**Electric manipulator arm for work-class underwater vehicles**

**Who needs it**
- Survey and repair contractors whose vehicles have no hydraulic supply to spare. They hold tools, turn valves, clear ropes and recover objects.
- We build to order, 12 a year, mostly one per customer. Their crews repair it on deck with hand tools, and a failed motor must come out without scrapping other parts.

**What it must do**
- Six axes and a jaw.
- Reach 1,790 mm from its vertical axis.
- Lift 40 kg at full reach and throughout its range, with the vehicle level.
- Push 100 N sideways at full reach; sweep 100° sideways.
- Go from stowed to full reach in 30 s.
- Jaw: grip 700 N at the tips, take objects of 120 mm, turn without end at 25 N m.
- Cut soft rope of 20 mm without a tool change.
- If power fails, a loaded arm may sink slowly but must not drop.

**Where it works**
- Continuously submerged (IP68) to 3,000 m, in sea water down to 2 °C.

**What it fits**
- Vehicle bracket: six M8 screws, two rows 93 mm apart, 70 mm pitch.
- Stowed space, the arm's own connectors included: 1,150 mm long, 1,000 high, 600 deep.
- Mass in air, ready to dive: 80 kg at most.
- Our driver pod on the vehicle: 24 V DC, 25 A in all, seven three-phase motor drives of up to 15 A each. It shorts the windings when power fails. Its leads end in 16-way wet-mate plugs.
- The vehicle's compensator can supply oil at 0.4 bar above the sea.

**Cost**
- Works cost of €45,000 or less apiece at 12 a year.

**Design reasoning**

**1. The loads that size the arm**

The payload weighs 392 N. With the arm level it acts 1.68 m from the shoulder: 392 × 1.68 = 660 N m. The arm's own weight adds about 440 N m in air, an estimate, so the shoulder needs some 1,100 N m. At full reach the elbow needs about 530 N m on the same basis. A sideways push of 100 N at 1.8 m asks 180 N m of the slew.

**2. Oil inside, not walls against the sea**

At 3,000 m the sea presses with 30 MPa. In a dry actuator that pushes a 24 mm rod inward with 452 mm² × 30 MPa = 13.6 kN, about as much as lifting asks of the shoulder's actuator. I fill every cavity with oil from the compensator, so seals and walls see only 0.4 bar. The oil is ISO VG 5, thin enough in a cold sea to follow the moving rods through hoses full of wires.

**3. Ball screws at the four arm joints that swing 145° or less**

A geared shoulder with a 120 mm wheel would put 1,340 N m / 0.06 m = 22 kN on its teeth. A ball screw on a 89.5 mm lever does the same work with 15 kN and fits in a slim tube. Slew, shoulder, elbow and wrist pitch therefore get linear actuators. Their levers shorten toward the ends of travel, so I size them there.

- **Shoulder:** 16 N m on a 5 mm lead at 85% gives 17 kN. With the arm level I use 15, which is 1,340 N m. Upright, the lever is 39.6 mm and 15 kN would give 594 N m, against some 590: the elbow's 530 and 0.087 m × 700 N of load and forearm. There the drive allows the full 17 kN, hence 673 N m.
- **Elbow:** the lever is 20 mm at both ends. A 104:1 gear motor of 25 N m gives 26.7 kN, hence 533 N m. Half the gear ratio would double the speed but hold only 267 N m. I choose the lift, which leaves the elbow too slow.

Both use a 16 × 5 screw (44 kN static), in two lengths, and the same thrust bearing (53 kN static), which serves the cost aim.

**4. A folded actuator where depth is short**

An in-line slew actuator would be over 120 mm longer, for the 108 mm motor and 15 mm of board and plugs. The stowed arm would grow from about 530 to 650 mm deep, over the 600 allowed. So the motor lies beside the screw, joined by a spur pair of 39 and 41 teeth. The wrist uses the same case, barrels, screw and rod, with its own cover, rod bush and eye.

- **Slew:** 8.8 kN × 26.6 mm, the shortest lever, is 235 N m.
- **Wrist:** 6.5 kN × 41 mm is 265 N m, against about 220.

**5. An upper arm that holds its own actuator**

Two 20 mm plates stand 108 mm apart, with the elbow actuator between them. A closed tube would shelter it as well, but here one plate comes off and lays it bare for service. Seven windows lighten each plate, and both faces are alike, so one piece serves either side. At full stretch the axis of the elbow's rod passes 20.2 mm from the elbow pin's. The pin is waisted to 15 mm there, which leaves 0.7 mm.

**6. Roll and jaw turn: hollow shafts**

The roll motor's 25 N m passes two spur stages, 67/17 × 47/17 = 10.90, and gives some 256 N m at 94%. A load on a fully bent wrist, 510 mm off the axis, asks about 235, which 46/18 in place of 47/17 at the motor would only just give. The wires pass through the shaft's 14.5 mm bore and twist over 320°.

The jaw turns without end, so no wire may cross that joint. A motor in the hand would need slip rings. I put the grip motor behind the joint instead: its ball screw moves a push rod through the hollow spindle, and a bearing pair lets the rod turn. The turning motor gives 25 × 42/30 × 0.95 = 33 N m.

**7. One stroke grips, the rest cuts**

The push rod works both jaws through four links. At 7.6 kN each jaw gets 95 N m, or 870 N at 109 mm from its pivot and 785 N at the very tips, 121 mm from it. At 38° the hooks are about 137 mm apart. Opening on to 47° shears a rope between the upper fingers' notches and two fixed blades. All the thrust then works the upper jaw: 190 N m / 0.042 m = 4.5 kN, shared by both blades. Only the blades are 420 steel at 50 HRC, because an edge must be hard. They are nickel plated, and three screws hold each one.

**8. Metals and the joint to the vehicle**

Structure and housings are anodised aluminium 6061-T6. Titanium would resist the sea better, but works against the cost aim. Steel in the sea, but for the blades, is 316, and highly loaded pins are cut from strain-hardened 316 bar that yields at 515 MPa. So is the elbow's rod: at full reach its outer end face takes 26.7 kN on 109 mm², or 245 MPa. Tube costs less, but yields at 205.

The base is two plates dowelled to a side plate, which takes the vehicle's six M8 screws. The shoulder's peak of 1,610 N m over the 130 mm gap is 12.4 kN on each pair of 12 mm dowels: 55 MPa of shear if shared equally, with the arm in line with the base. A slotted hole would leave one dowel with 110 MPa, so all the holes are round. Those in the mating plates are reamed 0.03 mm over. With the arm square to the base, the load acts 90 mm ahead of the front dowel, which then takes 20.5 kN without help from the screws' friction. That is 181 MPa; a 10 mm dowel would get 261. Plain 316 yields in shear at about 118 MPa, so these dowels too are of strain-hardened bar, which does so at about 297. Thicker ones would leave less than the 6 mm of wall on each side of them in the side plate. Between its chamfers the front dowel presses on 12 × 6.8 mm of the base plate with 251 MPa, and the aluminium yields at 240. A 24 mm long dowel, 4 mm deeper in that plate, would bring this to 158; it isn't in the model yet, and these seats must be tested.

**9. Wires in the oil hoses**

Each motor needs three phases, three Hall signals, 5 V and ground. Four 16-way sockets on a junction box behind the base take them. Slew, shoulder and elbow have a hose each. A trunk hose serves the four motors beyond the elbow, and two short hoses lead on from the forearm, to the wrist actuator and to the wrist. All of them also carry the compensating oil.

**Making, at 12 a year**

- Blocks and housings: milled from solid. Castings would need patterns that 12 a year can't repay.
- Lattice, top and bottom plates: routed from plate, with inside corners that a cutter can reach.
- Actuator tubes and caps: turned. Thread, seal land and gland of a cap are cut in one chucking.
- Actuator rods: seamless 316 tube, the elbow's bored from strain-hardened 316 bar; threaded, then ground for the seals.
- Highly loaded pins: turned and ground, never heated, which would undo the hardening.
- Gears: 16MnCr5, hobbed and case hardened.
- Nut carriers, rod bushes and links: phosphor bronze.
- Bought: seven gear motors of four kinds, five ball screws, bearings, lined bushes, seals, fittings, connectors.

**Assembly and service**

1. Build the four actuators from their screws outward.
2. Join yoke, shoulder and elbow actuators, upper arm and elbow bracket; close the lattice with its second plate.
3. Close the base round the slew actuator and the yoke; add the junction box.
4. Build the forearm with its roll drive and bolt it to the bracket.
5. Build wrist and gripper; fit them with the wrist actuator.
6. Draw the looms, which are plugged to each motor before its housing is closed, through the hoses and join them in the junction box; fill, bleed, and home all drives but the jaw's turn on their stops.

Gears and couplings slip onto keys or hexagons, so every motor comes out again with hand tools.

**Check against the brief**

The model that follows lacks the elbow's faster motor and longer lever, the grip motor's brake, the longer base dowels and the anodes; these, the test of the base dowels' seats and the points left open below hold up its release.

- Six axes and a jaw: met.
- Reach 1,790 mm: met; 123 + 699 + 497 + 497 = 1,816 mm.
- Lift 40 kg throughout: to be tested. The upright shoulder has 673 N m for about 590, and the roll 256 for about 235. The elbow has 533 for about 530 at its ends, which leaves no reserve at its rated torque. It needs one from a longer lever, to be worked out within the 30 s.
- Sideways push: met, 235 N m / 1.8 m = 130 N. Sweep: met, 120°.
- Stowed to full reach in 30 s: missed. The elbow's 128 mm stroke at 3.2 mm/s takes 40 s. It needs the roll's 200 W motor, whose 59 rpm give 4.9 mm/s and 26 s; the actuator grows by 24 mm, so its tail pin must move as far toward the shoulder. There the edge of the lattice plates runs only some 10 mm from the pin's axis, which is the pin's own radius. The plates' outline and windows, the levers and the room beside the yoke have to be worked out for it.
- Grip 700 N: met by calculation, 785 N at the very tips. Objects of 120 mm: met, 137 mm. Endless turning at 25 N m: met, 33 N m.
- Rope of 20 mm: it fits the cutter; the cut is to be tested.
- Power failure: to be tested. There are no brakes; the shorted windings slow the fall. They can't keep the jaws tight, so the grip motor needs a spring-applied brake; its room, wires and supply have to be worked out.
- 3,000 m, IP68 and 2 °C: to be tested.
- M8 pattern: met, two rows 93 mm apart with three holes each at 70 mm. Wet-mate plugs: met, four 16-way sockets. Motor drives: met, one for each of the seven motors, limited to 12 A, or 15 A for those of 200 W.
- Stowed space: met, about 1,020 × 885 × 530 mm.
- Mass 80 kg: not shown yet. The budget is 69 kg with 3 kg of oil; adding up the parts gives nearer 74, without the heavier elbow motor, the brake and the anodes. These must be added in, and the arm must be weighed.
- Supply of 600 W: met only if the pod shares it, since the motors' ratings add up to 1,120 W, or 1,190 W with the faster elbow. Whether it can limit the sum is still to be asked of the buyer.
- Motor exchange: met; screws, keys, hexagons and plugs hold the motors, and none is pressed in.
- Cost: not costed. Shared actuator parts, stock material and aluminium serve it. Parts and hours must be priced against the €45,000 before release.

Other weak spots: at a steady 15 kN the shoulder screw's rated life is (19/15)³ × 10⁶ / (85 × 60) = 400 hours of motion, and at the 17 kN allowed upright it is 270. The brief sets no life, so the buyer must name the hours; more than these need a larger screw. No anode is fitted, so scratched anodising beside stainless steel needs watching; the wrist has tapped holes for one. Anodes for the whole arm, and their places, have to be worked out.

design.py (build123d, millimetres) builds the pieces and their assembly, and ends with product, the parts list, where each made piece names the folder of its shop programs. Its other words: bodies: what moves as one, the first standing still; joins: how the copies of a body hold; joints: a tree, each at 0 in the pose drawn; loops: pins that close a linkage; couples: gears, screws, belts and cables; cables: drawn only; order: each copy with the way it comes from, and how far; show: about six seconds of the product at work; stands: false if it is held, hung or bolted down; mounted: what a wall, door or bench holds; carries: the load of its use; yearly: how many are made in a year; spec: the ratings, loads, sizes and flows of such a product; drives: what moves each axis; tools: tool points with their payload; tolerances: datums, sizes and fits that matter, by piece. Part 1 of 5:

FILE: design.py
"""Seven-function electric subsea manipulator: six axes and a jaw, oil filled, 1790 reach."""
import math
from collections import defaultdict
from functools import cache
from types import SimpleNamespace as Sizes

from build123d import *


# ---------------------------------------------------------------- standards
PITCH = {2.5: 0.45, 3: 0.5, 4: 0.7, 5: 0.8, 6: 1, 8: 1.25, 10: 1.5}
CLEAR = {2.5: 2.7, 3: 3.4, 4: 4.5, 5: 5.5, 6: 6.6, 8: 9, 10: 11}
CAP_HEAD = {2.5: (4.5, 2), 4: (7, 3), 5: (8.5, 4), 6: (10, 5), 8: (13, 6), 10: (16, 8)}  # ISO 4762: head, key
COUNTERBORE = {4: 8, 5: 9.5, 6: 11, 8: 14, 10: 17}
SINK = 2.24  # ISO 10642 head over thread
RUN = 0.04  # running clearance, taken off the shaft
SLIP = 0.06  # spigots and pilots
SNUG = 0.02  # keyed wheels and hexagons, taken off the shaft
RING_FIT, CUP_FIT, BUSH_FIT = 0.01, 0.03, 0.07  # tight in their seats: ball bearings (K7), taper cups (N7) and guide pins, bronze bushes
DOWEL_PLAY, DOWEL_POSITION = 0.03, 0.025  # base and roll dowels (m6) are pressed into one piece, and its mate is reamed so much over; the zone of each hole's axis
EDGE = 0.5  # lead-in chamfers
ROD_LEAD_IN, TRACK_LEAD_IN = (1.6, 2), (4, 3.5)  # cones that enter rod seals and DIN 3760 lips: off the diameter, length
WIPER_T, WIPER_FIT, ROD_SEAL_T = 4, 0.15, 5  # the wipers are sold this much over their seats
CORD, GLAND_DEPTH, GLAND_WIDTH = 1.5, 1.15, 2  # radial O-rings, 23 % squeeze
FACE_CORD, FACE_DEPTH, FACE_WIDTH = 2, 1.55, 2.7  # O-rings in milled face grooves
PORT, PORT_SPOT = 10, 16  # hose ports M10 x 1 and their spot faces
TRUNK_PORT = 16  # M16 x 1.5
FITTING_L, OIL_WAY = {PORT: 5, TRUNK_PORT: 8}, 6  # the fittings' thread lengths; oil passages
FITTING_HEX, FITTING_BEND, FITTING_TAIL = 5, {PORT: 15, TRUNK_PORT: 21}, 16  # the elbows are swept, so that looms can be drawn through
SET_SCREW, SHORT_SET_SCREW, CARRIER_SET_SCREW = (5, 8), (4, 5), (5, 6)  # ISO 4026: they hold the jaw pins and lock ball nuts and rods
LEVER_KEEPER, PIN_KEEPER = Sizes(d=4, length=6, dog=2.5, dog_l=1.2), Sizes(d=5, length=8, dog=3.5, dog_l=2.5)  # ISO 4028: their dog points keep the actuators' pins
PIN_GROOVE, KEEPER_PLAY = 1, 0.1  # a dog stands in a groove this deep, clear of its floor and flanks, so that the pin's load never bears on it
END_SCREW = Sizes(d=4, length=12, washer=15, thick=1.5, room=16)  # holds a gear on the end of its shaft
NEEDLE_L, NEEDLE_D, NEEDLE_CUP, NEEDLES = 12, 2, 1, {16: 22, 20: 26}  # drawn cup needle bearings HK1612 and HK2012
NEEDLE_WALL = NEEDLE_D + NEEDLE_CUP
MODULE, BACKLASH = 1.5, 0.08  # all spur gears
KEYS = {12: (4, 1.8), 14: (5, 2.3), 18: (6, 2.8), 25: (5, 2.3)}  # DIN 6885: shaft: width, depth in the hub; the hollow spindle takes the key of a smaller shaft

# ---------------------------------------------------------------- skeleton and pose
SHOULDER = (123, 80)  # x, z from the foot of the slew axis
YOKE_PIN = (89, 175)
TOP_PIN, ELBOW, LOW_PIN = (0, 660), (87, 699), (69, 124)  # across and along the upper arm
HEEL = (66, 10)  # along and across the forearm, from the elbow
ROLL_AXIS = (3, 165)
LUG_PIN, WRIST = (146.5, 65), (461, 25)  # along and across the roll axis
WRIST_LEVER = (57, 41)  # from the wrist pin
JAW_AXIS, TURN_AXIS = -48, 6  # below and above the wrist pin
SLEW_PIVOT, SLEW_LEVER = (35, 343), (28, 56)  # x, y from the slew axis
FOREARM_ANGLE, WRIST_ANGLE = -78, 77
SLEW_RANGE, SHOULDER_RANGE, ELBOW_RANGE = (-120, 0), (-90, 0), (-7, 138)
ROLL_RANGE, WRIST_RANGE, JAW_RANGE = (-70, 250), (-77, 13), (0, 47)

# ---------------------------------------------------------------- base and yoke
BASE_T, BASE_GAP, BASE_NOSE, BASE_LENGTH = 15, 130, 33, 357
BASE_H = BASE_GAP + 2 * BASE_T
BASE_EDGE = [(BASE_NOSE, 50, 20), (83, 170, 40), (83, 290, 40), (78, BASE_LENGTH, 4), (-BASE_NOSE, BASE_LENGTH, 4)]  # x, y, corner radius
BASE_WINDOWS = [[(-6, 135), (52, 135), (66, 195), (-6, 195)], [(-6, 255), (68, 255), (60, 325), (-6, 325)]]
SIDE_T, SIDE_FROM, SIDE_TO = 24, 58, 252  # the plate that bolts to the vehicle
SIDE_X = SIDE_T / 2 - BASE_NOSE
SIDE_SCREWS = [(SIDE_X - 2, y) for y in (68, 140, 190, 242)]
SIDE_STUDS = [(SIDE_X + 2, y) for y in (115, 215)]
MOUNT_HOLES = [(87 + 70 * k, BASE_H / 2 + side * 46.5) for k in range(3) for side in (-1, 1)]  # M8 to the vehicle
POSTS, POST_D = [(-18, 345), (64, 345)], 20
STUD_D, STUD_OUT, STUD_BUSH = 14, 11, (16, 12, 22, 1)  # the slew actuator's pivot stud, its end over the plate, and its bushes: seat, length, flange
BASE_DOWELS, BASE_DOWEL, DOWEL_SUNK = [(SIDE_X, y) for y in (90, 227.5)], (12, 20), 11.5  # they carry the arm's moment into the side plate
SLEW_PIN_D, SLEW_HEAD, SLEW_PIN_SEAT = 25, (32, 4), 12
SLEW_NUT, SLEW_STUD = (10, 16, 15), 22  # DIN 6330, and the pin's threaded end over the plate
BLOCK_X, BLOCK_Y, BLOCK_OUT, BLOCK_IN, BLOCK_WAIST = 64, 66, 63.4, 27, 38  # pivot block; heights from its middle
BLOCK_SPIGOT = (33, 4)  # centres one half of the pivot block on the other
EAR_R, EAR_T, EYE_GAP, EAR_HOLLOW = 10, 8, 19, (37.4, 38.7, -8.2)  # slew lever; it is hooked round the far cheek
EAR_BOSS = 8  # on each ear's outer face: it takes the keeper's thread, so that the ring which carries the thrust stays whole
EAR_SCREW_Z = EYE_GAP / 2 + EAR_T + EAR_BOSS / 2
YOKE_T, YOKE_EAR, YOKE_BOSS = 12, 23, 24
YOKE_SCREW_X, YOKE_SCREW_Z, YOKE_HOLE = 22.5, 46.5, (49, 80)
FITTED_BOLT = Sizes(d=12, length=20, thread=10, thread_l=16, head=18, high=8)  # ISO 7379: the shoulder dowels cheek to block
YOKE_PIN_D, SMALL_PIN = 14, 10
MANIFOLD_X, MANIFOLD_T, PORT_Y, COUPLING_Z, MANIFOLD_GROOVE = (-30, 76), 36, 17, -55, 2.8  # the junction box behind the base
MANIFOLD_PORTS, MANIFOLD_TRUNK, MANIFOLD_SCREWS = (-8, 12, 32), 53, (2, 22)  # along x
MANIFOLD_ROOM, MANIFOLD_COVER, SOCKET_PITCH = (82, 104, 31, 5.2), (132, 10), 48  # room: width, height, depth, corner; cover: height, thickness

# ---------------------------------------------------------------- upper arm
LATTICE_T, LATTICE_GAP = 20, 108
LATTICE_BACK, LATTICE_FRONT, LATTICE_KNEE, ELBOW_EAR = -21, 91, 121, 22.5
WINDOW_BACK, WINDOW_FRONT, WINDOW_TOP = -12.5, 80.5, 616
WINDOWS = [(0, 98), (113, 199), (215, 303), (319, 407), (440, 529), (546, 634), (650, 790)]  # between two ribs at 45 degrees, where these cross x = 0
LEDGE, LEDGE_DEPTH, POCKET_R, WINDOW_R = 4.5, 6, 7, 4.2  # each window is stepped on both faces
SPACERS, SPACER_D, SPACER_BAR, SPACER_SEAT = [(35, 503), (28, 397), (46, 378)], 12, 14, 5  # places; end and body diameters and the depth of the seats
PIN_D, PIN_SEAT, RAM_PIN_D, WASHER = 20, 7, 25, (46, 4)  # the in-line actuators push on the thicker pins
PIN_WAIST, PIN_STUD = (15, 26), 18  # the elbow pin's waist lets the rod by at full stretch; the shoulder pin's threaded ends

# ---------------------------------------------------------------- drives
# Gear motors: gearhead diameter and length, motor can, overall length, face and shaft.
SHORT_MOTOR = Sizes(d=50, gear=54, can=40, length=108, pilot=32, circle=40, screw=4, shaft=12, out=26)
LONG_MOTOR = Sizes(**{**vars(SHORT_MOTOR), "d": 48, "gear": 72, "length": 140})
ELBOW_MOTOR = Sizes(**{**vars(SHORT_MOTOR), "gear": 66, "length": 116, "shaft": 14})
BIG_MOTOR = Sizes(**{**vars(ELBOW_MOTOR), "d": 62, "gear": 64, "can": 52, "length": 120, "pilot": 40, "circle": 50, "screw": 5})
MOTOR_PILOT, MOTOR_SHOULDER = 2, 2.5  # how far pilot and shaft shoulder stand over the face
BOARD_D, BOARD_T, BOARD_HOLES, BOARD_POST = 36, 1.6, 13.5, 6
HALL_PLUG, HALL_PLUG_AT = (10.8, 4.3, 7.3), 11  # JST GH, 5 way, plug in socket; 11 or more is free over each board
PHASE_PLUG, PHASE_TONGUE = (12, 4.6, 6), (10, 3, 5)  # under the board, in the motor's back: width, height, length
# Ball screws, with their nuts and bearings and the rods that go with them. drive: the hexagon on the end, over flats.
SMALL = Sizes(d=12, lead=4, collar=15, journal=10, drive=7, drive_l=11, lock=5, nut_d=25.5, nut_l=24, nose=20, nose_pitch=1, nose_l=10, bearing=30, wide=9,
              rod=18, rod_bore=13, stud=14, gland=26, carrier=25, housing=67, coupling=24)
LARGE = Sizes(d=16, lead=5, collar=24, journal=15, drive=11, drive_l=10, lock=16, nut_d=32.5, nut_l=45, nose=26, nose_pitch=1.5, nose_l=12, bearing=45, wide=40,
              rod=24, rod_bore=17, stud=18, gland=32, carrier=30, housing=60, coupling=28)
THRUST_RING, THRUST_WASHER, LARGE_NUT = 16, (35, 7.5), (LARGE.journal, 33, LARGE.lock)  # ZARN 1545: the outer ring's width, the shaft washers; its ZMA 15/33 nut
THRUST_NOSE, BARREL_BLEND = 7, 4  # the thrust housing's nose sets the bearing forward of the tall nut; a blend backs its seat at the screw tube's root
RIB, HOUSING_FLANGE, SPIGOT, HOUSING_SEAT, OIL_RELIEF = 4, 6, 8, 100, 16  # thrust housings
CLAMP_GAP = 0.2  # at each collar, so that its screws clamp bearing and thrust housing
PAIR_PROUD = 0.6  # a pair of 7200 B stands so far out of its seat, so that gear case or swivel cap clamps its outer rings
TUBE_BORE, CAP_SKIRT, CAP_L, ROD_BUSH_L, STUD_L = 40, 15, 35, 9, 20  # screw tubes, rod caps, and the eyes' threaded studs
CAP_THREAD_L, CAP_RING_AT, CAP_LAND = 7, 12, 2.5  # the O-ring's land lies this far under the thread's size, so that the thread clears the ring
CAP_LEAD_IN = (1, 1.5)  # ISO 3601-2: a cone of 18 degrees takes the O-ring onto the land: over the diameter, length
EYE_CLEAR = 2.5  # between eye and cap, when the stud stops on the ball screw's end

# Actuators are measured along the rod from the tail pin; at their longest the carrier stops on the cap.
SHOULDER_RAM = Sizes(screw=LARGE, motor=BIG_MOTOR, tube=85, inside=68, thread=72, seat=74, collar=100, circle=88, bolt=6, barrel=57, cap=63, cap_thread=54,
                     heel=-20, heel_d=52, taper=-4, flats=63.6, flats_to=30, pin_seat=YOKE_PIN_D + 2, cup=((44, 14), (58, 30), (64, 33)), tail=40, port=74,
                     collar_at=208, seam=248, flange=263, end=542, eye=Sizes(d=41, wide=20, seat=RAM_PIN_D + 3, neck=21), longest=702)
ELBOW_RAM = Sizes(screw=LARGE, motor=ELBOW_MOTOR, tube=65, inside=51, thread=56, seat=56, collar=78, circle=68, bolt=5, barrel=50, cap=57, cap_thread=48,
                  heel=-20, heel_d=48, taper=14, flats=45, flats_to=15.5, pin_seat=RAM_PIN_D + 3, cup=((48, 19),), tail=18, port=52,
                  collar_at=190, seam=222, flange=236, end=488, eye=Sizes(d=40, wide=25, seat=PIN_D + 3, neck=20), longest=638.6)
PORT_ANGLE, BLEED_ANGLE, COLLAR_SCREWS = 135, 45, 8  # the ports, round from the plane in which the actuator swings
TAIL_LOCK = 14.5  # tail and motor tube have timed threads, and come tight with the ports at their angles; this far from the seam a dog point pins them there
# The folded actuator of slew and wrist.
FOLDED = Sizes(screw=SMALL, motor=SHORT_MOTOR, barrel=53, cap=53, cap_thread=48, can=60, can_bore=53, can_thread=55, apart=60, wide=78, corner=31,
               hump=18, hump_d=62, cover=33, seam=48, floor=56, case=80, can_floor=60, can_end=215, can_cap=253, bleed=238, end=257,
               gears=37.5, face=9, room=67, teeth=(39, 41), lug=(38, 23, 10.5), longest=383, eye=Sizes(d=24, wide=18, seat=12, neck=14))
SLEW_EYE, CAP_FLOOR = Sizes(d=22, wide=18, seat=12, neck=27), 9
SLEW_LUG, LUG_BLEND = (BASE_GAP - 2 * STUD_BUSH[3] - 0.4, 24, 12), 5.2  # it reaches from plate to plate, so that its stud is loaded in shear
WRIST_STOP = (36, 11)  # the flange of the wrist's rod bush ends its shorter stroke

# ---------------------------------------------------------------- elbow bracket and roll drive
CHEEK_T, CHEEK_GAP, HEEL_R, HEEL_END = 12, 80, 17, 12
HEEL_TILT, HEEL_SLOT = 20, (ELBOW_RAM.eye.wide + 1, 25, 8.2)  # the heel block is drawn about its pin, and turned so far; its slot: width, roof, corner
HEEL_OUTLINE = [(0, 0, HEEL_R), (-16, 40, 8), (-44, 40, 8), (-31, 4, 15)]  # x, z, radius
HEEL_DOWELS, HEEL_DOWEL, HEEL_SUNK = [(-30, 4), (-30, 33)], (16, 26), 17  # they take the elbow's thrust from the block into the cheeks
CHEEK_TOP, CHEEK_BOSS, CHEEK_NOSE, CHEEK_TOE, CHEEK_BLEND = -71, 31, 43, 55, 5.2
FLANGE_D, PLATE_FROM, FLANGE_SEAM, FLANGE_TO = 144, -27, -17, -5  # along the roll axis
CHEEK_SCREWS = (-35, 0, 35)
FLANGE_SCREWS = [(y, z) for y in (-60, 60) for z in (-24, 24)]
LONG_SCREWS = [(0, 63)]  # its tip stands out under the flange
ROLL_PILOT, ROLL_CIRCLE, ROLL_SEAL, ROLL_BORE = 24, 46, (60, 80, 8), 14.5  # seal: bore, outside, width
ROLL_DOWEL, ROLL_DOWEL_SUNK = (8, 16), 9  # three between the shaft's screws take the roll torque into the flange
ROLL_BEARING, ROLL_RIB = (40, 68, 19, 14.5), (30, 36)  # 32008 and the rib between the pair
ROLL_SEAT, ROLL_HEX, ROLL_NUT = 35, 30.5, (30, 45, 7)  # the wheel's hexagon, over corners and flats, and its KM6 nut
STOP_R, STOP_PIN, STOP_SLOT = 40.5, (8, 20), (9, 6.5)  # a pin in the wheel runs in a slot of the housing, and ends the roll
NECK_D, NECK_FROM, HOUSING_FROM, HOUSING_STEP, HOUSING_TO, ROOM_FLOOR = 100, -3.5, 32, 90, 112, 55
ROLL_TEETH = (67, 17, 47, 17)  # wheel, countershaft, counter wheel, motor pinion
COUNTER_Y = MODULE * (ROLL_TEETH[0] + ROLL_TEETH[1]) / 2
FIRST_STAGE, ROLL_MOTOR_ANGLE = MODULE * (ROLL_TEETH[2] + ROLL_TEETH[3]) / 2, 34
ROLL_MOTOR = (COUNTER_Y - FIRST_STAGE * math.cos(math.radians(ROLL_MOTOR_ANGLE)), -FIRST_STAGE * math.sin(math.radians(ROLL_MOTOR_ANGLE)))
ROLL_FLANGE = [(-66, 35, 0), (-66, -35, 0), (-29, -72, 0), (35, -72, 0), (COUNTER_Y, 0, 53), (35, 72, 0), (-29, 72, 0)]  # y, z
ROLL_CASE = [(-66, 18, 0), (-66, -18, 0), (-15, -69, 0), (15, -69, 0), (COUNTER_Y, 0, 41.5), (15, 69, 0), (-15, 69, 0)]
ROLL_ROOM = [(0, 0, 54), (*ROLL_MOTOR, 26.5), (COUNTER_Y, 0, 37.5)]  # the gear room
ROLL_SCREWS = [(y, side * z) for y, z in ((-60, 33), (-44, 49), (-28, 65), (42, 62.5), (83.3, 42.7)) for side in (-1, 1)] + [(110.3, 0)]
MOTOR_PLATE_T, MOTOR_PLATE_SCREWS = 8, [(-36, -22), (-5, 40), (82, 18)]
ROLL_MOTOR_FACE, COUNTER_BOSS = 136, (28, 4)  # the ends of the motor plate's two bearing bosses
PINION_JOURNAL, PINION_BEARINGS = 20, (104, 120)  # both motor pinions run in needle bearings of their own; where the roll's begin
WHEEL_TO, STAGE_FROM, STAGE_TO, COUNTER_JOURNAL, COUNTER_SEAT = 79, 89, 102.9, 16, 18
COUNTER_KEY, ROLL_BLEED = (92, 18), (80, -12)  # key: middle, length; bleed port: y, z

# ---------------------------------------------------------------- forearm
FORE_FLANGE, FORE_END, TONGUE_END = 133, 351, 378
FORE_Y, FORE_Z, FORE_BEVEL, BEVEL_END = (-45, 68), (-69, 22), 13, 292
LUG_TO, LUG_TOP, LUG_GAP, LUG_OUT, PAD_FROM = 160, 80, 40.4, 47, 10
MOTOR_BORE, FORE_DEEP, WIRE_WAY = 50, 200, 24
FORE_PORTS = [(305, -17), (305, -38)]  # on the far side
CLEVIS_T, CLEVIS_GAP, CLEVIS_R, CLEVIS_KNEE, WRIST_PIN_D = 12, 66, 30, 398, 28
WRIST_BUSH = (32, 40, 1.8)  # seat, flange and its thickness
LUG_SCREW_Y = 38  # where the keepers meet the lug pin
CLEVIS_SCREWS = [(364, sum(FORE_Z) / 2 + 24 * (k - 1.5)) for k in range(4)]

# ---------------------------------------------------------------- wrist, measured from its pin
WRIST_W, WRIST_H, WRIST_BEVEL = 90, 140, 10
WRIST_MID = (JAW_AXIS + TURN_AXIS) / 2
WAIST = (78, 132, 14)  # width, height, bevel
REAR_FROM, BODY_FROM, BODY_TO, BODY_RIM, NOSE_TO, BOSS_TO = 72, 92, 262, 30, 305, 334
WEB_W, WEB_BACK, WEB_TOP, WEB_BOTTOM, HORN_W = 62, -24, 27, -30, 40
HORN_SCREW_Y = 15.5  # where the keepers meet the lever pin
WEB_OUTLINE = [(REAR_FROM, WEB_BOTTOM), (REAR_FROM, 50), (68, 53), (39, 53), (-5, 37), (WEB_BACK, 15), (WEB_BACK, WEB_BOTTOM)]
CAN_D, CAN_BORE, CAN_FROM = 63, 57, -57  # the grip motor's can
CAN_COLLAR, CAN_SEAT, CAN_WIRE = 68, 79, 82.5  # its collar begins ahead of the O-ring's bore, and the wires pass through it
WRIST_SCREWS = [(a * y, WRIST_MID + b * z) for y, z in ((38, 55), (27, 64)) for a in (-1, 1) for b in (-1, 1)]
WRIST_DOWELS, DOWEL = [(side * 32.5, WRIST_MID + side * 59.5) for side in (-1, 1)], (3, 10)
WRIST_GROOVE, ACCESSORY = 75.5, (16, 47.5)  # O-ring groove; tapped holes in the rims
TURN_TEETH, TURN_FACE, TURN_GEARS, NOSE_FLOOR = (42, 30), 254, (266, 280), 283
SPINDLE_BEARING, SPINDLE_RIB, SPINDLE_SEAL = (30, 55, 17, 13), (299, 305), (48, 62, 7)  # 32006
SPINDLE_FROM, SPINDLE_TO, SPINDLE_SEAT, SPINDLE_NUT, SPINDLE_CIRCLE = 258, 339, 25, (20, 32, 6), 37.5
SPINDLE_KEY, WRIST_PORT, NOSE_BLEED = (275, 12), (84, 6), (272, 6)  # key: middle, length; ports on the far side: x, z
BOSS_R, GUSSET_R = 39, 27
GRIP_FACE, GRIP_FLANGE, GRIP_SKIRT, GRIP_CARRIER, SWIVEL_AT = 75, 64, 150, 170, 213
GRIP_DOWEL_Y = 29  # a dowel in the wrist body stands in the thrust housing's flange, and keeps the grip motor from turning
SWIVEL_CAP = 7.5  # it meets the spindle's nut at the end of the stroke
GUIDE_PIN = Sizes(d=6, apart=41, length=60, sunk=15)  # 37 of each is in the carrier with the jaw shut, 15.5 on the open stop
GRIP_SEAT, GRIP_BORE, GRIP_STEP, PUSH_ROD, PUSH_ROD_TO = 51, 50.5, 167, 14, 298
SHANK = Sizes(d=20, start=288, bush=(23, 20), gland=28)  # the crosshead's shank, and its bush and seals in the spindle

# ---------------------------------------------------------------- gripper: x from the wrist pin, z from the jaw axis
JAW_PLATE, CARRIER_FROM, CARRIER_TO, CARRIER_FLOOR = 337, 346, 354, 362
HAND_W, HAND_H, HAND_BEVEL, CARRIER_W, JAW_GAP = 96, 100, 4, 60, 40
HAND_SCREWS = [(a * 41, b * 42) for a in (-1, 1) for b in (-1, 1)]
JAW_PIVOT, JAW_ROOT, LINK_PIN, LINK_L, LINK_R, LINK_PIN_D, JAW_PIN_D = (376, 39), 11, (376, 13), 18, 6.5, 8, 12
JAW_SCREW_Y = (JAW_GAP + CARRIER_W) / 4  # set screws on the jaw pins
LINK_PLUG, PUNCH_HOLE = (10, 10), 5  # the link pins go in through the near cheek, which is then plugged; they are driven out through the far one
CROSS_FROM, CROSS_TO, TONGUE_W, JAW_W = 348, 365, 16, 39.6  # crosshead
FINGER_T, FINGER_FROM, FINGER_TIP, ROPE_NOTCH = 10, 390, 468, (403, 5.5)
FINGER_BACK = [(401, 43, 2), (406, 33, 0), (432, 28, 3), (467, 16, 0)]  # x, z, corner radius
SHEAR_NOTCH, SHEAR_LAND, FINGER_HOLLOW = (418, 36, 12), 2.5, (428, 36, 28, 1.5)  # x, z, radius, depth
FINGER_HOOK = [(484, 7, 6), (497, -8, 1), (489, -12, 1), (477, 0.2, 8)]
FINGER_SCREWS = [(395, 12), (395, 37), (455, 8)]
CUTTER_T, CUTTER_TOP, CUTTER_BEVEL, CUTTER_HOOK = 5, 72, 4.5, (419, 45, 12)  # the hook's edge: x, z, radius
CUTTER_SCREWS, CUTTER_FOOT, CUTTER_BLOCK_SCREWS = [(364, 66), (399, 66)], (362, -23), [(353, -12), (353, 12)]


# ================================================================ sketches and features
X, Y, Z = Vector(1, 0, 0), Vector(0, 1, 0), Vector(0, 0, 1)
UP, DOWN = (Align.CENTER, Align.CENTER, Align.MIN), (Align.CENTER, Align.CENTER, Align.MAX)
ALONG = Rot(0, 90, 0)  # lays a turned piece's axis along a link
CUT = Mode.SUBTRACT


def side_view(y):
    """The plane at y, drawn in x and z; it extrudes toward -y."""
    return Plane.XZ.offset(-y)


def end_view(x):
    """The plane at x, drawn in y and z."""
    return Plane.YZ.offset(x)


def facing(way, *points):
    """Places on a face that looks that way, for holes and for what goes into them."""
    return [Plane(point, z_dir=way).location for point in points]


def ring(diameter, count, start=0, centre=(0, 0)):
    turns = [math.radians(start + 360 * k / count) for k in range(count)]
    return [(centre[0] + diameter / 2 * math.cos(a), centre[1] + diameter / 2 * math.sin(a)) for a in turns]


def rounded(corners, plane=Plane.XY):
    """A polygon; a third number is that corner's radius."""
    with BuildSketch() as sketch:
        with BuildLine():
            Polyline([c[:2] for c in corners], close=True)
        make_face()
        for x, y, radius in (c for c in corners if len(c) > 2 and c[2]):
            fillet(sketch.vertices().sort_by_distance((x, y, 0))[0], radius)
    return laid(sketch.sketch, plane)


def laid(sketch, plane):
    face = sketch.face()
    return (face if face.normal_at().Z > 0 else -face).moved(plane.location)


def belt_line(circles, grow=0):
    """The line of a belt that runs anticlockwise round circles (x, y, radius); radius 0 is a corner, a negative one is hollow."""
    circles = [(Vector(x, y), r + grow) for x, y, r in circles]
    runs = []
    for (a, ra), (b, rb) in zip(circles, circles[1:] + circles[:1]):
        angle = math.atan2((b - a).Y, (b - a).X) - math.acos((ra - rb) / (b - a).length)
        out = Vector(math.cos(angle), math.sin(angle))
        runs.append((a + out * ra, b + out * rb))
    edges = []
    for (start, end), (following, _) in zip(runs, runs[1:] + runs[:1]):
        edges.append(Edge.make_line(start, end))
        if (following - end).length > 1e-6:
            edges.append(Edge.make_tangent_arc(end, end - start, following))
    return Wire(edges)


def belt(circles, plane=Plane.XY, grow=0):
    return laid(Face(belt_line(circles, grow)), plane)


def octagon(wide, high, bevel, plane, middle=0):
    a, b = wide / 2, high / 2
    half = [(a - bevel, -b), (a, bevel - b), (a, b - bevel), (a - bevel, b)]
    return rounded([(x, middle + y) for x, y in half + [(-x, -y) for x, y in half]], plane)


def half_section(start, outside, inside=(), edge=EDGE, sharp=None):
    """Half a turned piece, about z. Both lists run up from start: (diameter, to z), or (diameter, diameter, to z) for a cone.
    Outer corners are chamfered, except beside a groove and at z = sharp, the floor of a deep bore or the end of a tapped thread."""
    def run(steps, sign):
        points, z = [], start
        for k, step in enumerate(steps):
            points += [[step[0] / 2, z, edge], [step[-2] / 2, step[-1], edge]]
            z = step[-1]
        for k in range(1, len(steps) - 1):
            if all(sign * (steps[j][0] - steps[k][0]) > 0 for j in (k - 1, k + 1)):
                points[2 * k - 1][2] = points[2 * k + 2][2] = 0
        return points
    loop = run(outside, 1) + run(inside or [(0, outside[-1][-1])], -1)[::-1]
    loop = [p for p, q in zip(loop, loop[1:] + loop[:1]) if math.dist(p[:2], q[:2]) > 1e-6]
    corners = []
    for before, (r, z, size), after in zip(loop[-1:] + loop, loop, loop[1:] + loop[:1]):
        a, b = Vector(before[0] - r, before[1] - z), Vector(after[0] - r, after[1] - z)
        size = min(size, math.floor(4 * min(a.length, b.length)) / 10)
        if r and size and z != sharp and abs(a.dot(b)) < 1e-6 and a.cross(b).Z < 0:
            corners += [(r + v.X * size, z + v.Y * size) for v in (a.normalized(), b.normalized())]
        else:
            corners.append((r, z))
    return Face(Wire.make_polygon([(r, 0, z) for r, z in corners]))


def gland(diameter, at):
    """The steps of an O-ring groove in a spigot, centred at that z."""
    return [(diameter - SLIP, at - GLAND_WIDTH / 2), (diameter - 2 * GLAND_DEPTH, at + GLAND_WIDTH / 2)]


def drilled(diameter, depth):
    Cylinder(diameter / 2, depth, align=DOWN, mode=CUT)


def seat(diameter, depth):
    """A bore that fits, with its lead-in."""
    Cone(diameter / 2, diameter / 2 + EDGE, EDGE, align=DOWN, mode=CUT)
    drilled(diameter, depth)


def seat_through(diameter, length):
    seat(diameter, length)
    with Locations(Pos(0, 0, -length) * Rot(180, 0, 0)):
        seat(diameter, length)


def tapped(size, depth, pitch=None, core=None):
    """A thread to that depth, and its core hole three pitches deeper or as deep as given."""
    pitch = pitch or PITCH[size]
    drilled(size, depth)
    drilled(round(size - pitch + 0.01, 1), core or depth + 3 * pitch)


def counterbored(size, head, depth):
    drilled(COUNTERBORE[size], head)
    drilled(CLEAR[size], depth)


def countersunk(size, depth):
    Cone(CLEAR[size] / 2, SINK * size / 2, (SINK * size - CLEAR[size]) / 2, align=DOWN, mode=CUT)
    drilled(CLEAR[size], depth)


def dowel_hole(diameter, depth):
    """Reamed to that depth, over its pilot hole."""
    drilled(diameter, depth)
    drilled(round(diameter - 0.2, 1), depth + 2)


def set_screw_hole(size, point, out, wall):
    """Tapped right through to that point inside a bore."""
    with Locations(*facing(out, Vector(point) + out * (wall + 1))):
        drilled(size, wall + 1)


def hose_port(core, spot=0):
    """M10 x 1, on a spot face sunk by that much."""
    if spot:
        drilled(PORT_SPOT, spot)
    tapped(PORT, spot + 8, 1, core)


def face_groove(circles, plane, grow=0, width=FACE_WIDTH, depth=FACE_DEPTH):
    extrude(belt(circles, plane, grow + width / 2).cut(belt(circles, plane, grow - width / 2)).face(), amount=depth, dir=-plane.z_dir, mode=CUT)


def recess(start, end, floor, deep, plane, square_start=False):
    """A flat that is sunk along x, with run-outs of 45 degrees."""
    rise = deep + 1
    extrude(rounded([(start, floor), (end, floor), (end + rise, floor + rise), (start - rise * (not square_start), floor + rise)], plane), amount=100, both=True, mode=CUT)


def keyway(bore, start, end):
    """A hub's keyway, toward +x."""
    width, depth = KEYS[bore]
    with Locations((0, 0, start)):
        Box(bore / 2 + depth, width, end - start, align=(Align.MIN, Align.CENTER, Align.MIN), mode=CUT)


def key_outline(shaft, middle, length, x):
    with BuildSketch(Plane((x, 0, middle), x_dir=Z, z_dir=X)) as sketch:
        SlotOverall(length, KEYS[shaft][0])
    return sketch.sketch


def key_seat(shaft, middle, length):
    """A shaft's closed keyway, toward +x."""
    extrude(key_outline(shaft, middle, length, key_floor(shaft)), amount=KEYS[shaft][0], mode=CUT)


def key_floor(shaft):
    return shaft / 2 + KEYS[shaft][1] - 0.3 - KEYS[shaft][0]


def tip_diameter(teeth):
    return MODULE * (teeth + 2)


def toothed(teeth, z):
    """The outline of a spur gear with involute teeth of 20 degrees, a tooth on +x."""
    pitch = MODULE * teeth / 2
    base, root, tip = pitch * math.cos(math.radians(20)), pitch - 1.25 * MODULE, pitch + MODULE
    involute = lambda r: math.sqrt(max((r / base) ** 2 - 1, 0)) - math.acos(min(base / r, 1))
    half = lambda r: math.pi / 2 / teeth - BACKLASH / 2 / pitch - involute(r) + involute(pitch)
    foot, step = root + 0.35 * MODULE, 2 * math.pi / teeth
    edges = []
    for k in range(teeth):
        point = lambda r, a: Vector(r * math.cos(k * step + a), r * math.sin(k * step + a), z)
        flank = lambda side, turn=0: [point(r, turn + side * half(r)) for r in (foot, (foot + tip) / 2, tip)]
        edges += [Edge.make_three_point_arc(*flank(-1)), Edge.make_three_point_arc(flank(-1)[2], point(tip, 0), flank(1)[2]), Edge.make_three_point_arc(*flank(1)[::-1]),
                  Edge.make_three_point_arc(flank(1)[0], point(root, step / 2), flank(-1, step)[0])]
    return Face(Wire(edges))


# ================================================================ bought parts
def hexagon(across, z=0):
    return Face(Wire.make_polygon([(x, y, z) for x, y in ring(across / math.cos(math.pi / 6), 6)]))


@cache
def make_cap_screw(size, length):
    head, key = CAP_HEAD[size]
    with BuildPart() as screw:
        revolve(half_section(-length, [(size, 0), (head, size)], edge=0.08 * size), Axis.Z)
        extrude(hexagon(key, size), amount=-0.55 * size, mode=CUT)
    return screw.part


@cache
def make_flat_screw(size, length):
    with BuildPart() as screw:
        revolve(half_section(-length, [(size, -(SINK - 1) * size / 2), (size, SINK * size, 0)], edge=0.1 * size), Axis.Z)
        extrude(hexagon({4: 2.5, 5: 3, 6: 4, 8: 5, 10: 6}[size]), amount=-0.44 * size, mode=CUT)
    return screw.part


def make_fitted_bolt(bolt):
    with BuildPart() as screw:
        revolve(half_section(-bolt.length - bolt.thread_l, [(bolt.thread, -bolt.length), (bolt.d - SNUG, 0), (bolt.head, bolt.high)]), Axis.Z)
        extrude(hexagon(bolt.d / 2, bolt.high), amount=-5, mode=CUT)
    return screw.part


def make_end_screw(end):
    """A socket screw with a captive washer, which lies on z = 0."""
    head, key = CAP_HEAD[end.d]
    with BuildPart() as screw:
        revolve(half_section(end.thick - end.length, [(end.d, 0), (end.washer, end.thick), (head, end.thick + end.d)], edge=0.3), Axis.Z)
        extrude(hexagon(key, end.thick + end.d), amount=-0.55 * end.d, mode=CUT)
    return screw.part


@cache
def make_set_screw(size, length):
    with BuildPart() as screw:
        revolve(half_section(-length, [(size, 0)], edge=0.12 * size), Axis.Z)
        extrude(hexagon(size / 2), amount=-0.5 * size, mode=CUT)
    return screw.part


def make_keeper(keeper):
    """A set screw with a dog point."""
    with BuildPart() as screw:
        revolve(half_section(-keeper.length, [(keeper.dog, keeper.dog_l - keeper.length), (keeper.d, 0)], edge=0.2), Axis.Z)
        extrude(hexagon(keeper.d / 2), amount=-0.5 * keeper.d, mode=CUT)
    return screw.part


@cache
def make_nut(size, across, high):
    with BuildPart() as nut:
        extrude(hexagon(across), amount=high)
        Cylinder(size / 2, high, align=UP, mode=CUT)
    return nut.part


@cache
def make_slotted_nut(size, outside, high):
    with BuildPart() as nut:
        revolve(half_section(0, [(outside, high)], [(size, high)]), Axis.Z)
        with PolarLocations(outside / 2, 4):
            Box(4, 5, high, align=UP, mode=CUT)
    return nut.part


def make_precision_nut(size, outside, high):
    """Holes for a hook spanner."""
    with BuildPart() as nut:
        revolve(half_section(0, [(outside, high)], [(size, high)]), Axis.Z)
        with Locations(*[Rot(0, 0, 90 * k) * Pos(outside / 2, 0, high / 2) * ALONG for k in range(4)]):
            drilled(4, 3)
    return nut.part


@cache
def make_tube(bore, outside, length, start=0):
    """Studs, washers and plain bushes."""
    with BuildPart() as tube:
        revolve(half_section(start, [(outside, start + length)], [(bore, start + length)], edge=0.3), Axis.Z)
    return tube.part


@cache
def make_dowel(diameter, length):
    with BuildPart() as pin:
        revolve(half_section(0, [(diameter, length)], edge=diameter / 10), Axis.Z)
    return pin.part


@cache
def make_flanged_bush(bore, outside, length, flange, thick):
    with BuildPart() as bush:
        revolve(half_section(thick - length, [(outside, 0), (flange, thick)], [(bore, thick)], edge=0.3), Axis.Z)
    return bush.part


@cache
def make_o_ring(spigot):
    with BuildPart() as seal:
        Torus(spigot / 2 - GLAND_DEPTH + CORD / 2, CORD / 2)
    return seal.part


def make_face_ring(circles, grow=0, cord=FACE_CORD):
    """An O-ring as it lies in a shaped groove."""
    path = belt_line(circles, grow)
    with BuildPart() as seal:
        with BuildSketch(Plane(path @ 0, z_dir=path % 0)):
            Circle(cord / 2)
        sweep(path=path)
    return seal.part


@cache
def make_lip_seal(bore, outside, wide, flare=0):
    """Rod seals and shaft seals: the heel on z = 0, the lips open toward the oil; flare: how far each lip is pressed back when fitted."""
    lip = (outside - bore) * 0.3
    with BuildPart() as seal:
        revolve(half_section(0, [(outside, 0.45 * wide), (outside, outside + 2 * flare, wide)], [(bore, 0.45 * wide), (bore, bore - 2 * flare, wide)], edge=0.4), Axis.Z)
        revolve(half_section(0.45 * wide, [(outside - lip, wide)], [(bore + lip, wide)], edge=0), Axis.Z, mode=CUT)
    return seal.part


@cache
def make_wiper(bore, outside):
    """A steel-cased wiper, pressed in on z = 0; its lip points to the sea."""
    with BuildPart() as wiper:
        revolve(half_section(0, [(outside + WIPER_FIT, WIPER_T)], [(bore + 3, WIPER_T / 2), (bore + 3, bore - RUN, WIPER_T)], edge=0.3), Axis.Z)
    return wiper.part


@cache
def make_needle_bearing(bore):
    """Needles in their cage; drawn cup. Their middle lies on z = 0."""
    outside, middle, room = bore + 2 * NEEDLE_WALL, (bore + NEEDLE_D) / 2, NEEDLE_L - 2 * NEEDLE_CUP
    with BuildPart() as needles:
        Cylinder(middle + 0.25 * NEEDLE_D, room - 0.2)
        Cylinder(middle - 0.2 * NEEDLE_D, room, mode=CUT)
        with PolarLocations(middle, NEEDLES[bore]):
            Cylinder(NEEDLE_D / 2 - 0.01, room - 0.4 * NEEDLE_D - 0.6)
    with BuildPart() as cup:
        Cylinder(outside / 2, NEEDLE_L)
        fillet(cup.edges().filter_by(GeomType.CIRCLE), 0.8 * NEEDLE_CUP)
        Cylinder(outside / 2 - NEEDLE_CUP, room, mode=CUT)
        Cylinder(bore / 2 + 0.2 * NEEDLE_D, NEEDLE_L, mode=CUT)
    return needles.part, cup.part


def make_thrust_bearing(screw):
    """Sleeve with both shaft washers, which ends on z = 0; outer ring with its needles and both rows of rollers."""
    (washer, thick), sleeve, ring_at = THRUST_WASHER, screw.journal + 5, (screw.wide - THRUST_RING) / 2
    with BuildPart() as inner:
        revolve(half_section(-screw.wide, [(washer, thick - screw.wide), (sleeve, -thick), (washer, 0)], [(screw.journal, 0)], edge=0.3), Axis.Z)
    with BuildPart() as outer:
        revolve(half_section(thick - screw.wide + 0.02, [(washer, ring_at - screw.wide), (screw.bearing - RING_FIT, -ring_at), (washer, -thick - 0.02)], [(sleeve + RUN, -thick - 0.02)], edge=0.3), Axis.Z)
    return inner.part, outer.part


@cache
def make_ball_bearing(bore, outside, wide):
    """Inner ring; outer ring with its balls."""
    race = bore + 0.32 * (outside - bore)
    with BuildPart() as inner:
        revolve(half_section(0, [(race, 2), (race - 3, wide - 2), (race, wide)], [(bore, wide)], edge=0.4), Axis.Z)
    with BuildPart() as outer:
        shield = outside - 0.3 * (outside - bore)
        revolve(half_section(0, [(outside, wide)], [(shield, 2.02), (race - 2.96, wide - 2.02), (shield, wide)], edge=0.4), Axis.Z)
    return inner.part, outer.part


@cache
def make_taper_bearing(bore, outside, wide, cup):
    """Cone with its rollers; cup, whose back lies on z = 0."""
    small, large = outside - 0.42 * (outside - bore), outside - 0.15 * (outside - bore)
    with BuildPart() as inner:
        rib = bore + 0.36 * (outside - bore)
        revolve(half_section(0, [(rib, 1), (small - 0.1 + (large - small) / cup, large - 0.1, cup), (rib, wide)], [(bore, wide)], edge=1), Axis.Z)
    with BuildPart() as outer:
        revolve(half_section(0, [(outside, cup)], [(small, large, cup)], edge=1), Axis.Z)
    return inner.part, outer.part


def motor_screws(motor):
    return ring(motor.circle, 4, 45)


def plug_outline(size, y, grow=0):
    """The section of a phase plug on the motor's back; one cut corner keys it."""
    a, b = size[0] / 2 + grow, size[1] / 2 + grow
    return rounded([(-a, -b), (a, -b), (a, b - 1), (a - 1, b), (-a, b)], side_view(y))


def phase_socket(motor):
    """The mouth of the socket, which looks along +y."""
    return Pos(0, PHASE_TONGUE[2] + 3, -motor.length - PHASE_PLUG[1] / 2 - 0.1)


def make_gear_motor(motor):
    """Case, with its face on z = 0, two posts for the Hall board and the phase socket; output shaft with its shoulder, key and tapped end."""
    shoulder, mouth = motor.shaft + 3, phase_socket(motor)
    with BuildPart() as case:
        revolve(half_section(-motor.length, [(motor.can, -motor.gear), (motor.d, 0), (motor.pilot - RUN, MOTOR_PILOT)], [(0, -15), (shoulder + 0.1, MOTOR_PILOT)]), Axis.Z)
        with Locations(*motor_screws(motor)):
            drilled(motor.screw, 12)
        with Locations(*[(side * BOARD_HOLES, 0, -motor.length) for side in (-1, 1)]):
            Cylinder(2.5, BOARD_POST, align=DOWN)
            drilled(2.5, BOARD_POST)
        with Locations((0, mouth.position.Y / 2, -motor.length)):
            Box(PHASE_PLUG[0], mouth.position.Y, PHASE_PLUG[1] + 0.2, align=DOWN)
        extrude(mouth * plug_outline(PHASE_TONGUE, 0), amount=PHASE_TONGUE[2] + 0.5, dir=-Y, mode=CUT)
    with BuildPart() as shaft:
        revolve(half_section(-14.9, [(shoulder, MOTOR_SHOULDER), (motor.shaft - SNUG, motor.out)], edge=0.3), Axis.Z)
        extrude(key_outline(motor.shaft, motor.out / 2 + 1.5, motor.out - 6, 0), amount=motor.shaft / 2 + KEYS[motor.shaft][1] - 0.3)
        with Locations((0, 0, motor.out)):
            drilled(END_SCREW.d, END_SCREW.length)
    return case.part, shaft.part


def make_phase_plug():
    with BuildPart() as plug:
        extrude(plug_outline(PHASE_TONGUE, 0, grow=0.01), amount=PHASE_TONGUE[2], dir=-Y)
        extrude(plug_outline(PHASE_PLUG, 0), amount=PHASE_PLUG[2], dir=Y)
    return plug.part


def make_hall_plug():
    with BuildPart() as plug:
        Box(*HALL_PLUG[:2], HALL_PLUG[2] - 3, align=UP)
        Box(HALL_PLUG[0] - 3.3, HALL_PLUG[1] - 0.2, HALL_PLUG[2], align=UP)
    return plug.part


def make_ball_screw(screw, journal, thread, end_screw=False):
    """Its collar stands on z = 0; behind it the journal, the lock nut's thread and the hexagon, machined by its maker."""
    end = -journal - screw.lock - 2
    with BuildPart() as shaft:
        revolve(half_section(end, [(screw.journal, 0), (screw.collar, 3), (screw.d, thread)], edge=0.3), Axis.Z)
        extrude(hexagon(screw.drive - SNUG, end), amount=screw.drive_l, dir=-Z)
        if end_screw:
            with Locations(*facing(-Z, (0, 0, end - screw.drive_l))):
                drilled(END_SCREW.d, END_SCREW.length)
    return shaft.part


def make_ball_nut(screw):
    """A round nut with a threaded nose; its shoulder lies on z = 0."""
    with BuildPart() as nut:
        revolve(half_section(-screw.nut_l, [(screw.nut_d, 0), (screw.nose, screw.nose_l)], [(screw.d + 0.1, screw.nose_l)]), Axis.Z)
    return nut.part


def union_nut(hose, start):
    with BuildPart() as nut:
        revolve(half_section(start, [(hose + 4.5, start + 11)], [(hose - 1, start + 1), (hose + 2, start + 11)], edge=0.3), Axis.Z)
    return nut.part


@cache
def make_hose_tail(thread, hose):
    """A straight hose tail with a captive seal under its hexagon; its union nut grips the hose."""
    with BuildPart() as tail:
        revolve(half_section(-FITTING_L[thread], [(thread, FITTING_HEX), (hose, FITTING_HEX + FITTING_TAIL)], edge=0), Axis.Z)
        extrude(hexagon(thread + 3), amount=FITTING_HEX)
        add(union_nut(hose, FITTING_HEX))
        Hole((hose - 1.5) / 2)
    return tail.part


def elbow_tail(thread):
    """Where a swept elbow's tail begins; z runs along the hose."""
    return Pos(FITTING_BEND[thread], 0, FITTING_HEX + FITTING_BEND[thread]) * ALONG


@cache
def make_hose_elbow(thread, hose):
    """A swept swivel elbow with a union nut; its tail points along +x."""
    bore = hose - 1.5
    with BuildPart() as elbow:
        revolve(half_section(-FITTING_L[thread], [(thread, FITTING_HEX)], edge=0), Axis.Z)
        extrude(hexagon(thread + 3), amount=FITTING_HEX)
        Hole(bore / 2)
        with BuildSketch(Plane.XY.offset(FITTING_HEX)):
            Circle(hose / 2 + 0.5)
            Circle(bore / 2, mode=CUT)
        revolve(axis=Axis((FITTING_BEND[thread], 0, FITTING_HEX), Y), revolution_arc=90)
        with Locations(elbow_tail(thread)):
            Cylinder(hose / 2, FITTING_TAIL, align=UP)
            add(union_nut(hose, 0))
            Cylinder(bore / 2, FITTING_TAIL, align=UP, mode=CUT)
    return elbow.part


def make_bleed_plug():
    with BuildPart() as plug:
        revolve(half_section(-FITTING_L[PORT], [(PORT, 0), (14, 3)]), Axis.Z)
        extrude(hexagon(5, 3), amount=-4, mode=CUT)
    return plug.part

def make_connector():
    """A 16-way wet-mate bulkhead socket with a keyed rubber face, thread M20 x 1.5."""
    with BuildPart() as socket:
        revolve(half_section(-MANIFOLD_COVER[1], [(20, 8), (36, 20), (40, 42)], [(14, 0), (0, 34), (32, 42)]), Axis.Z)
        extrude(hexagon(36), amount=8)
        with Locations((16, 0, 42)):
            Box(4, 4, 8, align=DOWN)
    return socket.part


def make_oil_coupling():
    """The self-sealing coupling for the compensator's hose, thread M24 x 1.5."""
    with BuildPart() as coupling:
        revolve(half_section(-8, [(24, 7), (14, 16), (11, 19), (14, 28)]), Axis.Z)
        extrude(hexagon(27), amount=7)
        Hole(3)
    return coupling.part


def make_key(shaft, length):
    with BuildPart() as key:
        extrude(key_outline(shaft, 0, length, key_floor(shaft)), amount=KEYS[shaft][0])
    return key.part


# ================================================================ base and yoke
def make_base_plate(top):
    """Its outer face lies on z = 0; the plate is below that if it is the top one."""
    out = Z if top else -Z
    on = lambda points: facing(out, *[(x, y, 0) for x, y in points])
    inside = lambda points: facing(-out, *[Vector(point) - out * BASE_T for point in points])
    with BuildPart() as plate:
        extrude(rounded([(-BASE_NOSE, 0), (BASE_NOSE, 0), *BASE_EDGE]), amount=BASE_T, dir=-out)
        Cylinder(BASE_NOSE, BASE_T, align=DOWN if top else UP)
        chamfer(plate.faces().sort_by(Axis((0, 0, 0), out))[-1].edges(), 1)
        for window in BASE_WINDOWS:
            extrude(rounded([(*p, 10) for p in window]), amount=BASE_T, dir=-out, mode=CUT)
        with Locations(*inside([(0, 0)])):
            seat(SLEW_PIN_D, SLEW_PIN_SEAT if top else BASE_T)
        with Locations(*inside([SLEW_PIVOT])):
            seat(STUD_D, SLEW_PIN_SEAT if top else BASE_T)
        with Locations(*on([(0, 0)])):
            if top:
                drilled(CLEAR[SLEW_NUT[0]], BASE_T)
            else:
                drilled(SLEW_HEAD[0] + 1, SLEW_HEAD[1])
        with Locations(*on(SIDE_SCREWS if top else SIDE_SCREWS + POSTS)):
            counterbored(8, 8, BASE_T)
        with Locations(*on(SIDE_STUDS + POSTS + [SLEW_PIVOT] if top else SIDE_STUDS)):
            drilled(CLEAR[8], BASE_T)
        with Locations(*inside(BASE_DOWELS)):
            seat(BASE_DOWEL[0] + DOWEL_PLAY, BASE_DOWEL[1] - DOWEL_SUNK + 0.5)
        with Locations(*facing(Y, *[Vector(x, BASE_LENGTH) - out * BASE_T / 2 for x in MANIFOLD_SCREWS])):
            tapped(6, 11)
    return plate.part


def make_top_plate():
    return make_base_plate(True)


def make_bottom_plate():
    return make_base_plate(False)


def make_side_plate():
    with BuildPart() as plate:
        with Locations((SIDE_X, (SIDE_FROM + SIDE_TO) / 2, BASE_H / 2)):
            Box(SIDE_T, SIDE_TO - SIDE_FROM, BASE_GAP)
        chamfer(plate.edges().filter_by(Axis.Z).group_by(Axis.X)[-1], 3)
        for way, z in ((Z, BASE_H - BASE_T), (-Z, BASE_T)):
            with Locations(*facing(way, *[(x, y, z) for x, y in SIDE_SCREWS + SIDE_STUDS])):
                tapped(8, 16)
            with Locations(*facing(way, *[(x, y, z) for x, y in BASE_DOWELS])):
                seat(BASE_DOWEL[0], DOWEL_SUNK)
        with Locations(*facing(-X, *[(-BASE_NOSE, y, z) for y, z in MOUNT_HOLES])):
            drilled(8, SIDE_T)
    return plate.part


def make_post():
    with BuildPart() as post:
        revolve(half_section(0, [(POST_D, BASE_GAP)]), Axis.Z)
        with Locations(*facing(Z, (0, 0, BASE_GAP)), *facing(-Z, (0, 0, 0))):
            tapped(8, 16)
    return post.part


SLEW_SHOULDER = BASE_H - BASE_T + SLEW_PIN_SEAT


def make_pivot_stud():
    """Runs through the slew actuator's lug, and is seated in both base plates; a nut draws its shoulder up against the top one."""
    with BuildPart() as stud:
        revolve(half_section(0, [(STUD_D - RUN, SLEW_SHOULDER), (8 - 1.8, BASE_H), (8, BASE_H + STUD_OUT)]), Axis.Z)
    return stud.part


def make_slew_pin():
    with BuildPart() as pin:
        revolve(half_section(0, [SLEW_HEAD, (SLEW_PIN_D - RUN, SLEW_SHOULDER), (SLEW_NUT[0] - 2.2, BASE_H), (SLEW_NUT[0], BASE_H + SLEW_STUD)]), Axis.Z)
    return pin.part


def block_half():
    """Half the yoke's pivot block, with one ear of the slew lever; the halves meet on z = 0."""
    lever, bolt = [(0, 0, BLOCK_WAIST / 2), EAR_HOLLOW, (*SLEW_LEVER, EAR_R)], FITTED_BOLT
    with BuildPart() as block:
        with Locations((0, 0, -BLOCK_IN)):
            Box(BLOCK_X, BLOCK_Y, BLOCK_OUT - BLOCK_IN, align=DOWN)
        extrude(belt(lever, Plane.XY.offset(-EYE_GAP / 2)), amount=-(BLOCK_IN - EYE_GAP / 2))
        with Locations((0, BLOCK_Y / 2, -EYE_GAP / 2 - EAR_T)):
            Box(100, 50, BLOCK_IN, align=(Align.CENTER, Align.MIN, Align.MAX), mode=CUT)
        Cylinder(BLOCK_WAIST / 2, BLOCK_IN, align=DOWN)
        with Locations((*SLEW_LEVER, -EYE_GAP / 2 - EAR_T)):
            Cylinder(EAR_R, EAR_BOSS, align=DOWN)
        drilled(SLEW_PIN_D + 3, BLOCK_OUT)
        with Locations(*facing(-Z, (0, 0, -BLOCK_OUT))):
            seat(SLEW_PIN_D + 3, BLOCK_OUT)
        with Locations((*SLEW_LEVER, -EYE_GAP / 2)):
            seat_through(SMALL_PIN, EAR_T + EAR_BOSS)
        set_screw_hole(LEVER_KEEPER.d, (*SLEW_LEVER, -EAR_SCREW_Z), X, EAR_R)
        for side in (-1, 1):
            with Locations(*facing(Y * side, (-YOKE_SCREW_X, side * BLOCK_Y / 2, -YOKE_SCREW_Z))):
                tapped(8, 21)
            with Locations(*facing(Y * side, (YOKE_SCREW_X, side * BLOCK_Y / 2, -YOKE_SCREW_Z))):
                seat(bolt.d, bolt.length - YOKE_T + 0.5)
                tapped(bolt.thread, bolt.length - YOKE_T + bolt.thread_l + 2.5)
    return block.part


def make_lower_block():
    with BuildPart() as block:
        add(block_half())
        revolve(half_section(-1, [(BLOCK_SPIGOT[0] - RUN, BLOCK_SPIGOT[1])], [(SLEW_PIN_D + 3, BLOCK_SPIGOT[1])], edge=0), Axis.Z)
        chamfer(block.edges().group_by(Axis.Z)[-1].sort_by(SortBy.RADIUS)[-1], EDGE)
    return block.part


def make_upper_block():
    with BuildPart() as block:
        add(mirror(block_half(), Plane.XY, mode=Mode.PRIVATE))
        with Locations(*facing(-Z, (0, 0, 0))):
            seat(BLOCK_SPIGOT[0], BLOCK_SPIGOT[1] + 0.5)
    return block.part


def make_yoke_cheek():
    """Countersunk on both faces, so that it serves either side."""
    mid, back, (sx, sz), (px, pz) = BASE_H / 2, -BLOCK_X / 2, SHOULDER, YOKE_PIN
    low, high = mid - BLOCK_OUT, mid + BLOCK_OUT
    with BuildPart() as cheek:
        extrude(belt([(back, low, 0), (30, low + 60, 60), (sx, sz, YOKE_BOSS), (px + YOKE_EAR + 25, 128, -25), (px, pz, YOKE_EAR),
                      (37, high + 29, -29), (back, high, 0)], side_view(0)), amount=YOKE_T / 2, both=True)
        extrude(rounded([(back, mid - BLOCK_IN), (34, mid - BLOCK_IN, 16), (34, mid + BLOCK_IN, 16), (back, mid + BLOCK_IN)], side_view(0)), amount=YOKE_T, both=True, mode=CUT)
        face = lambda side, *points: facing(Y * side, *[(x, side * YOKE_T / 2, z) for x, z in points])
        for side in (-1, 1):
            with Locations(*face(side, *[(-YOKE_SCREW_X, mid + z) for z in (-YOKE_SCREW_Z, YOKE_SCREW_Z)])):
                countersunk(8, YOKE_T)
        with Locations(*face(-1, *[(YOKE_SCREW_X, mid + z) for z in (-YOKE_SCREW_Z, YOKE_SCREW_Z)])):
            seat_through(FITTED_BOLT.d, YOKE_T)
        with Locations(*face(-1, YOKE_HOLE)):
            drilled(8, YOKE_T)
        for point, diameter in ((SHOULDER, PIN_D + 3), (YOKE_PIN, YOKE_PIN_D)):
            with Locations(*face(-1, point)):
                seat_through(diameter, YOKE_T)
        set_screw_hole(PIN_KEEPER.d, (px, 0, pz), -X, YOKE_EAR)
    return cheek.part


MANIFOLD_MID = (sum(MANIFOLD_X) / 2, -BASE_H / 2)


def about_middle(xs, zs):
    return [(MANIFOLD_MID[0] + x, MANIFOLD_MID[1] + z) for x in xs for z in zs]


def room_corners():
    """The junction room's corners, as seen from behind."""
    (x, z), (wide, high, _, r) = MANIFOLD_MID, MANIFOLD_ROOM
    return [(-x + a * (wide / 2 - r), z + b * (high / 2 - r), r) for a, b in ((-1, -1), (1, -1), (1, 1), (-1, 1))]


def from_behind(y):
    return Plane((0, y, 0), x_dir=-X, z_dir=Y)


SOCKETS = about_middle((-SOCKET_PITCH / 2, SOCKET_PITCH / 2), (SOCKET_PITCH / 2, -SOCKET_PITCH / 2))
MANIFOLD_COVER_SCREWS = about_middle((-48.5, 48.5), (-50, 0, 50))
MANIFOLD_FEET = [(x, z) for z in (-BASE_T / 2, BASE_T / 2 - BASE_H) for x in MANIFOLD_SCREWS]


def make_manifold():
    """The junction box in which hoses, wires and compensating oil meet the vehicle. Its top lies on z = 0, its front on y = 0."""
    (left, right), roof = MANIFOLD_X, (BASE_H - MANIFOLD_ROOM[1]) / 2
    on_back = lambda points: facing(Y, *[(x, MANIFOLD_T, z) for x, z in points])
    with BuildPart() as block:
        with Locations((MANIFOLD_MID[0], MANIFOLD_T / 2, 0)):
            Box(right - left, MANIFOLD_T, BASE_H, align=DOWN)
        extrude(belt(room_corners(), from_behind(MANIFOLD_T)), amount=MANIFOLD_ROOM[2], dir=-Y, mode=CUT)
        face_groove(room_corners(), from_behind(MANIFOLD_T), grow=MANIFOLD_GROOVE)
        with Locations(*facing(X, (right, PORT_Y, COUPLING_Z))):
            tapped(24, 9, 1.5, (right - left - MANIFOLD_ROOM[0]) / 2 + 1)
        with Locations(*[(x, PORT_Y, 0) for x in MANIFOLD_PORTS]):
            hose_port(roof + 1)
        with Locations((MANIFOLD_TRUNK, PORT_Y, 0)):
            tapped(TRUNK_PORT, FITTING_L[TRUNK_PORT] + 3, 1.5, roof + 1)
        with Locations(*on_back(MANIFOLD_FEET)):
            drilled(CLEAR[6], MANIFOLD_T)
        with Locations(*on_back(MANIFOLD_COVER_SCREWS)):
            tapped(5, 12)
    return block.part


def make_manifold_cover():
    """Carries the four sockets, and comes off with them while the looms are joined"""
    high, thick = MANIFOLD_COVER
    on_back = lambda points: facing(Y, *[(x, MANIFOLD_T + thick, z) for x, z in points])
    with BuildPart() as cover:
        with Locations((MANIFOLD_MID[0], MANIFOLD_T + thick / 2, MANIFOLD_MID[1])):
            Box(MANIFOLD_X[1] - MANIFOLD_X[0], thick, high)
        fillet(cover.edges().filter_by(Axis.Y), 4)
        with Locations(*on_back(SOCKETS)):
            drilled(20, thick)  # M20 x 1.5
        with Locations(*on_back(MANIFOLD_COVER_SCREWS)):
            drilled(CLEAR[5], thick)
    return cover.part


# ================================================================ upper arm
def lattice_windows(inset, radius, z):
    """The seven windows, drawn in by inset."""
    back, front, rib = WINDOW_BACK + inset, WINDOW_FRONT - inset, inset * math.sqrt(2)
    slant = lambda y: 11 - 1.15 * inset + 0.565 * y
    with BuildSketch() as windows:
        for low, high in WINDOWS:
            Polygon((back, low + rib - back), (front, low + rib - front), (front, high - rib - front), (back, high - rib - back), align=None)
        Polygon((-30, 35 + inset), (-30, -90), (150, -90), (150, 140), (slant(140), 140), (slant(35 + inset), 35 + inset), align=None, mode=CUT)
        Polygon((-30, WINDOW_TOP - inset), (WINDOWS[-1][0] - WINDOW_TOP - 8, WINDOW_TOP - inset), (10, 660), (10, 800), (-30, 800), align=None, mode=CUT)
        Polygon((10, 668 - inset), (90, 704 - inset), (90, 800), (10, 800), align=None, mode=CUT)
        for centre, boss in (((0, 0), 42 + inset), (LOW_PIN, 23 + inset), (TOP_PIN, 38 + inset), (ELBOW, 29 + inset), (SPACERS[0], 8.5)):
            with Locations(centre):
                Circle(boss, mode=CUT)
    big = [face for face in windows.faces() if face.area > 400]
    return [laid(Face(face.outer_wire().offset_2d(-radius).offset_2d(radius)), Plane.XY.offset(z)) for face in big]
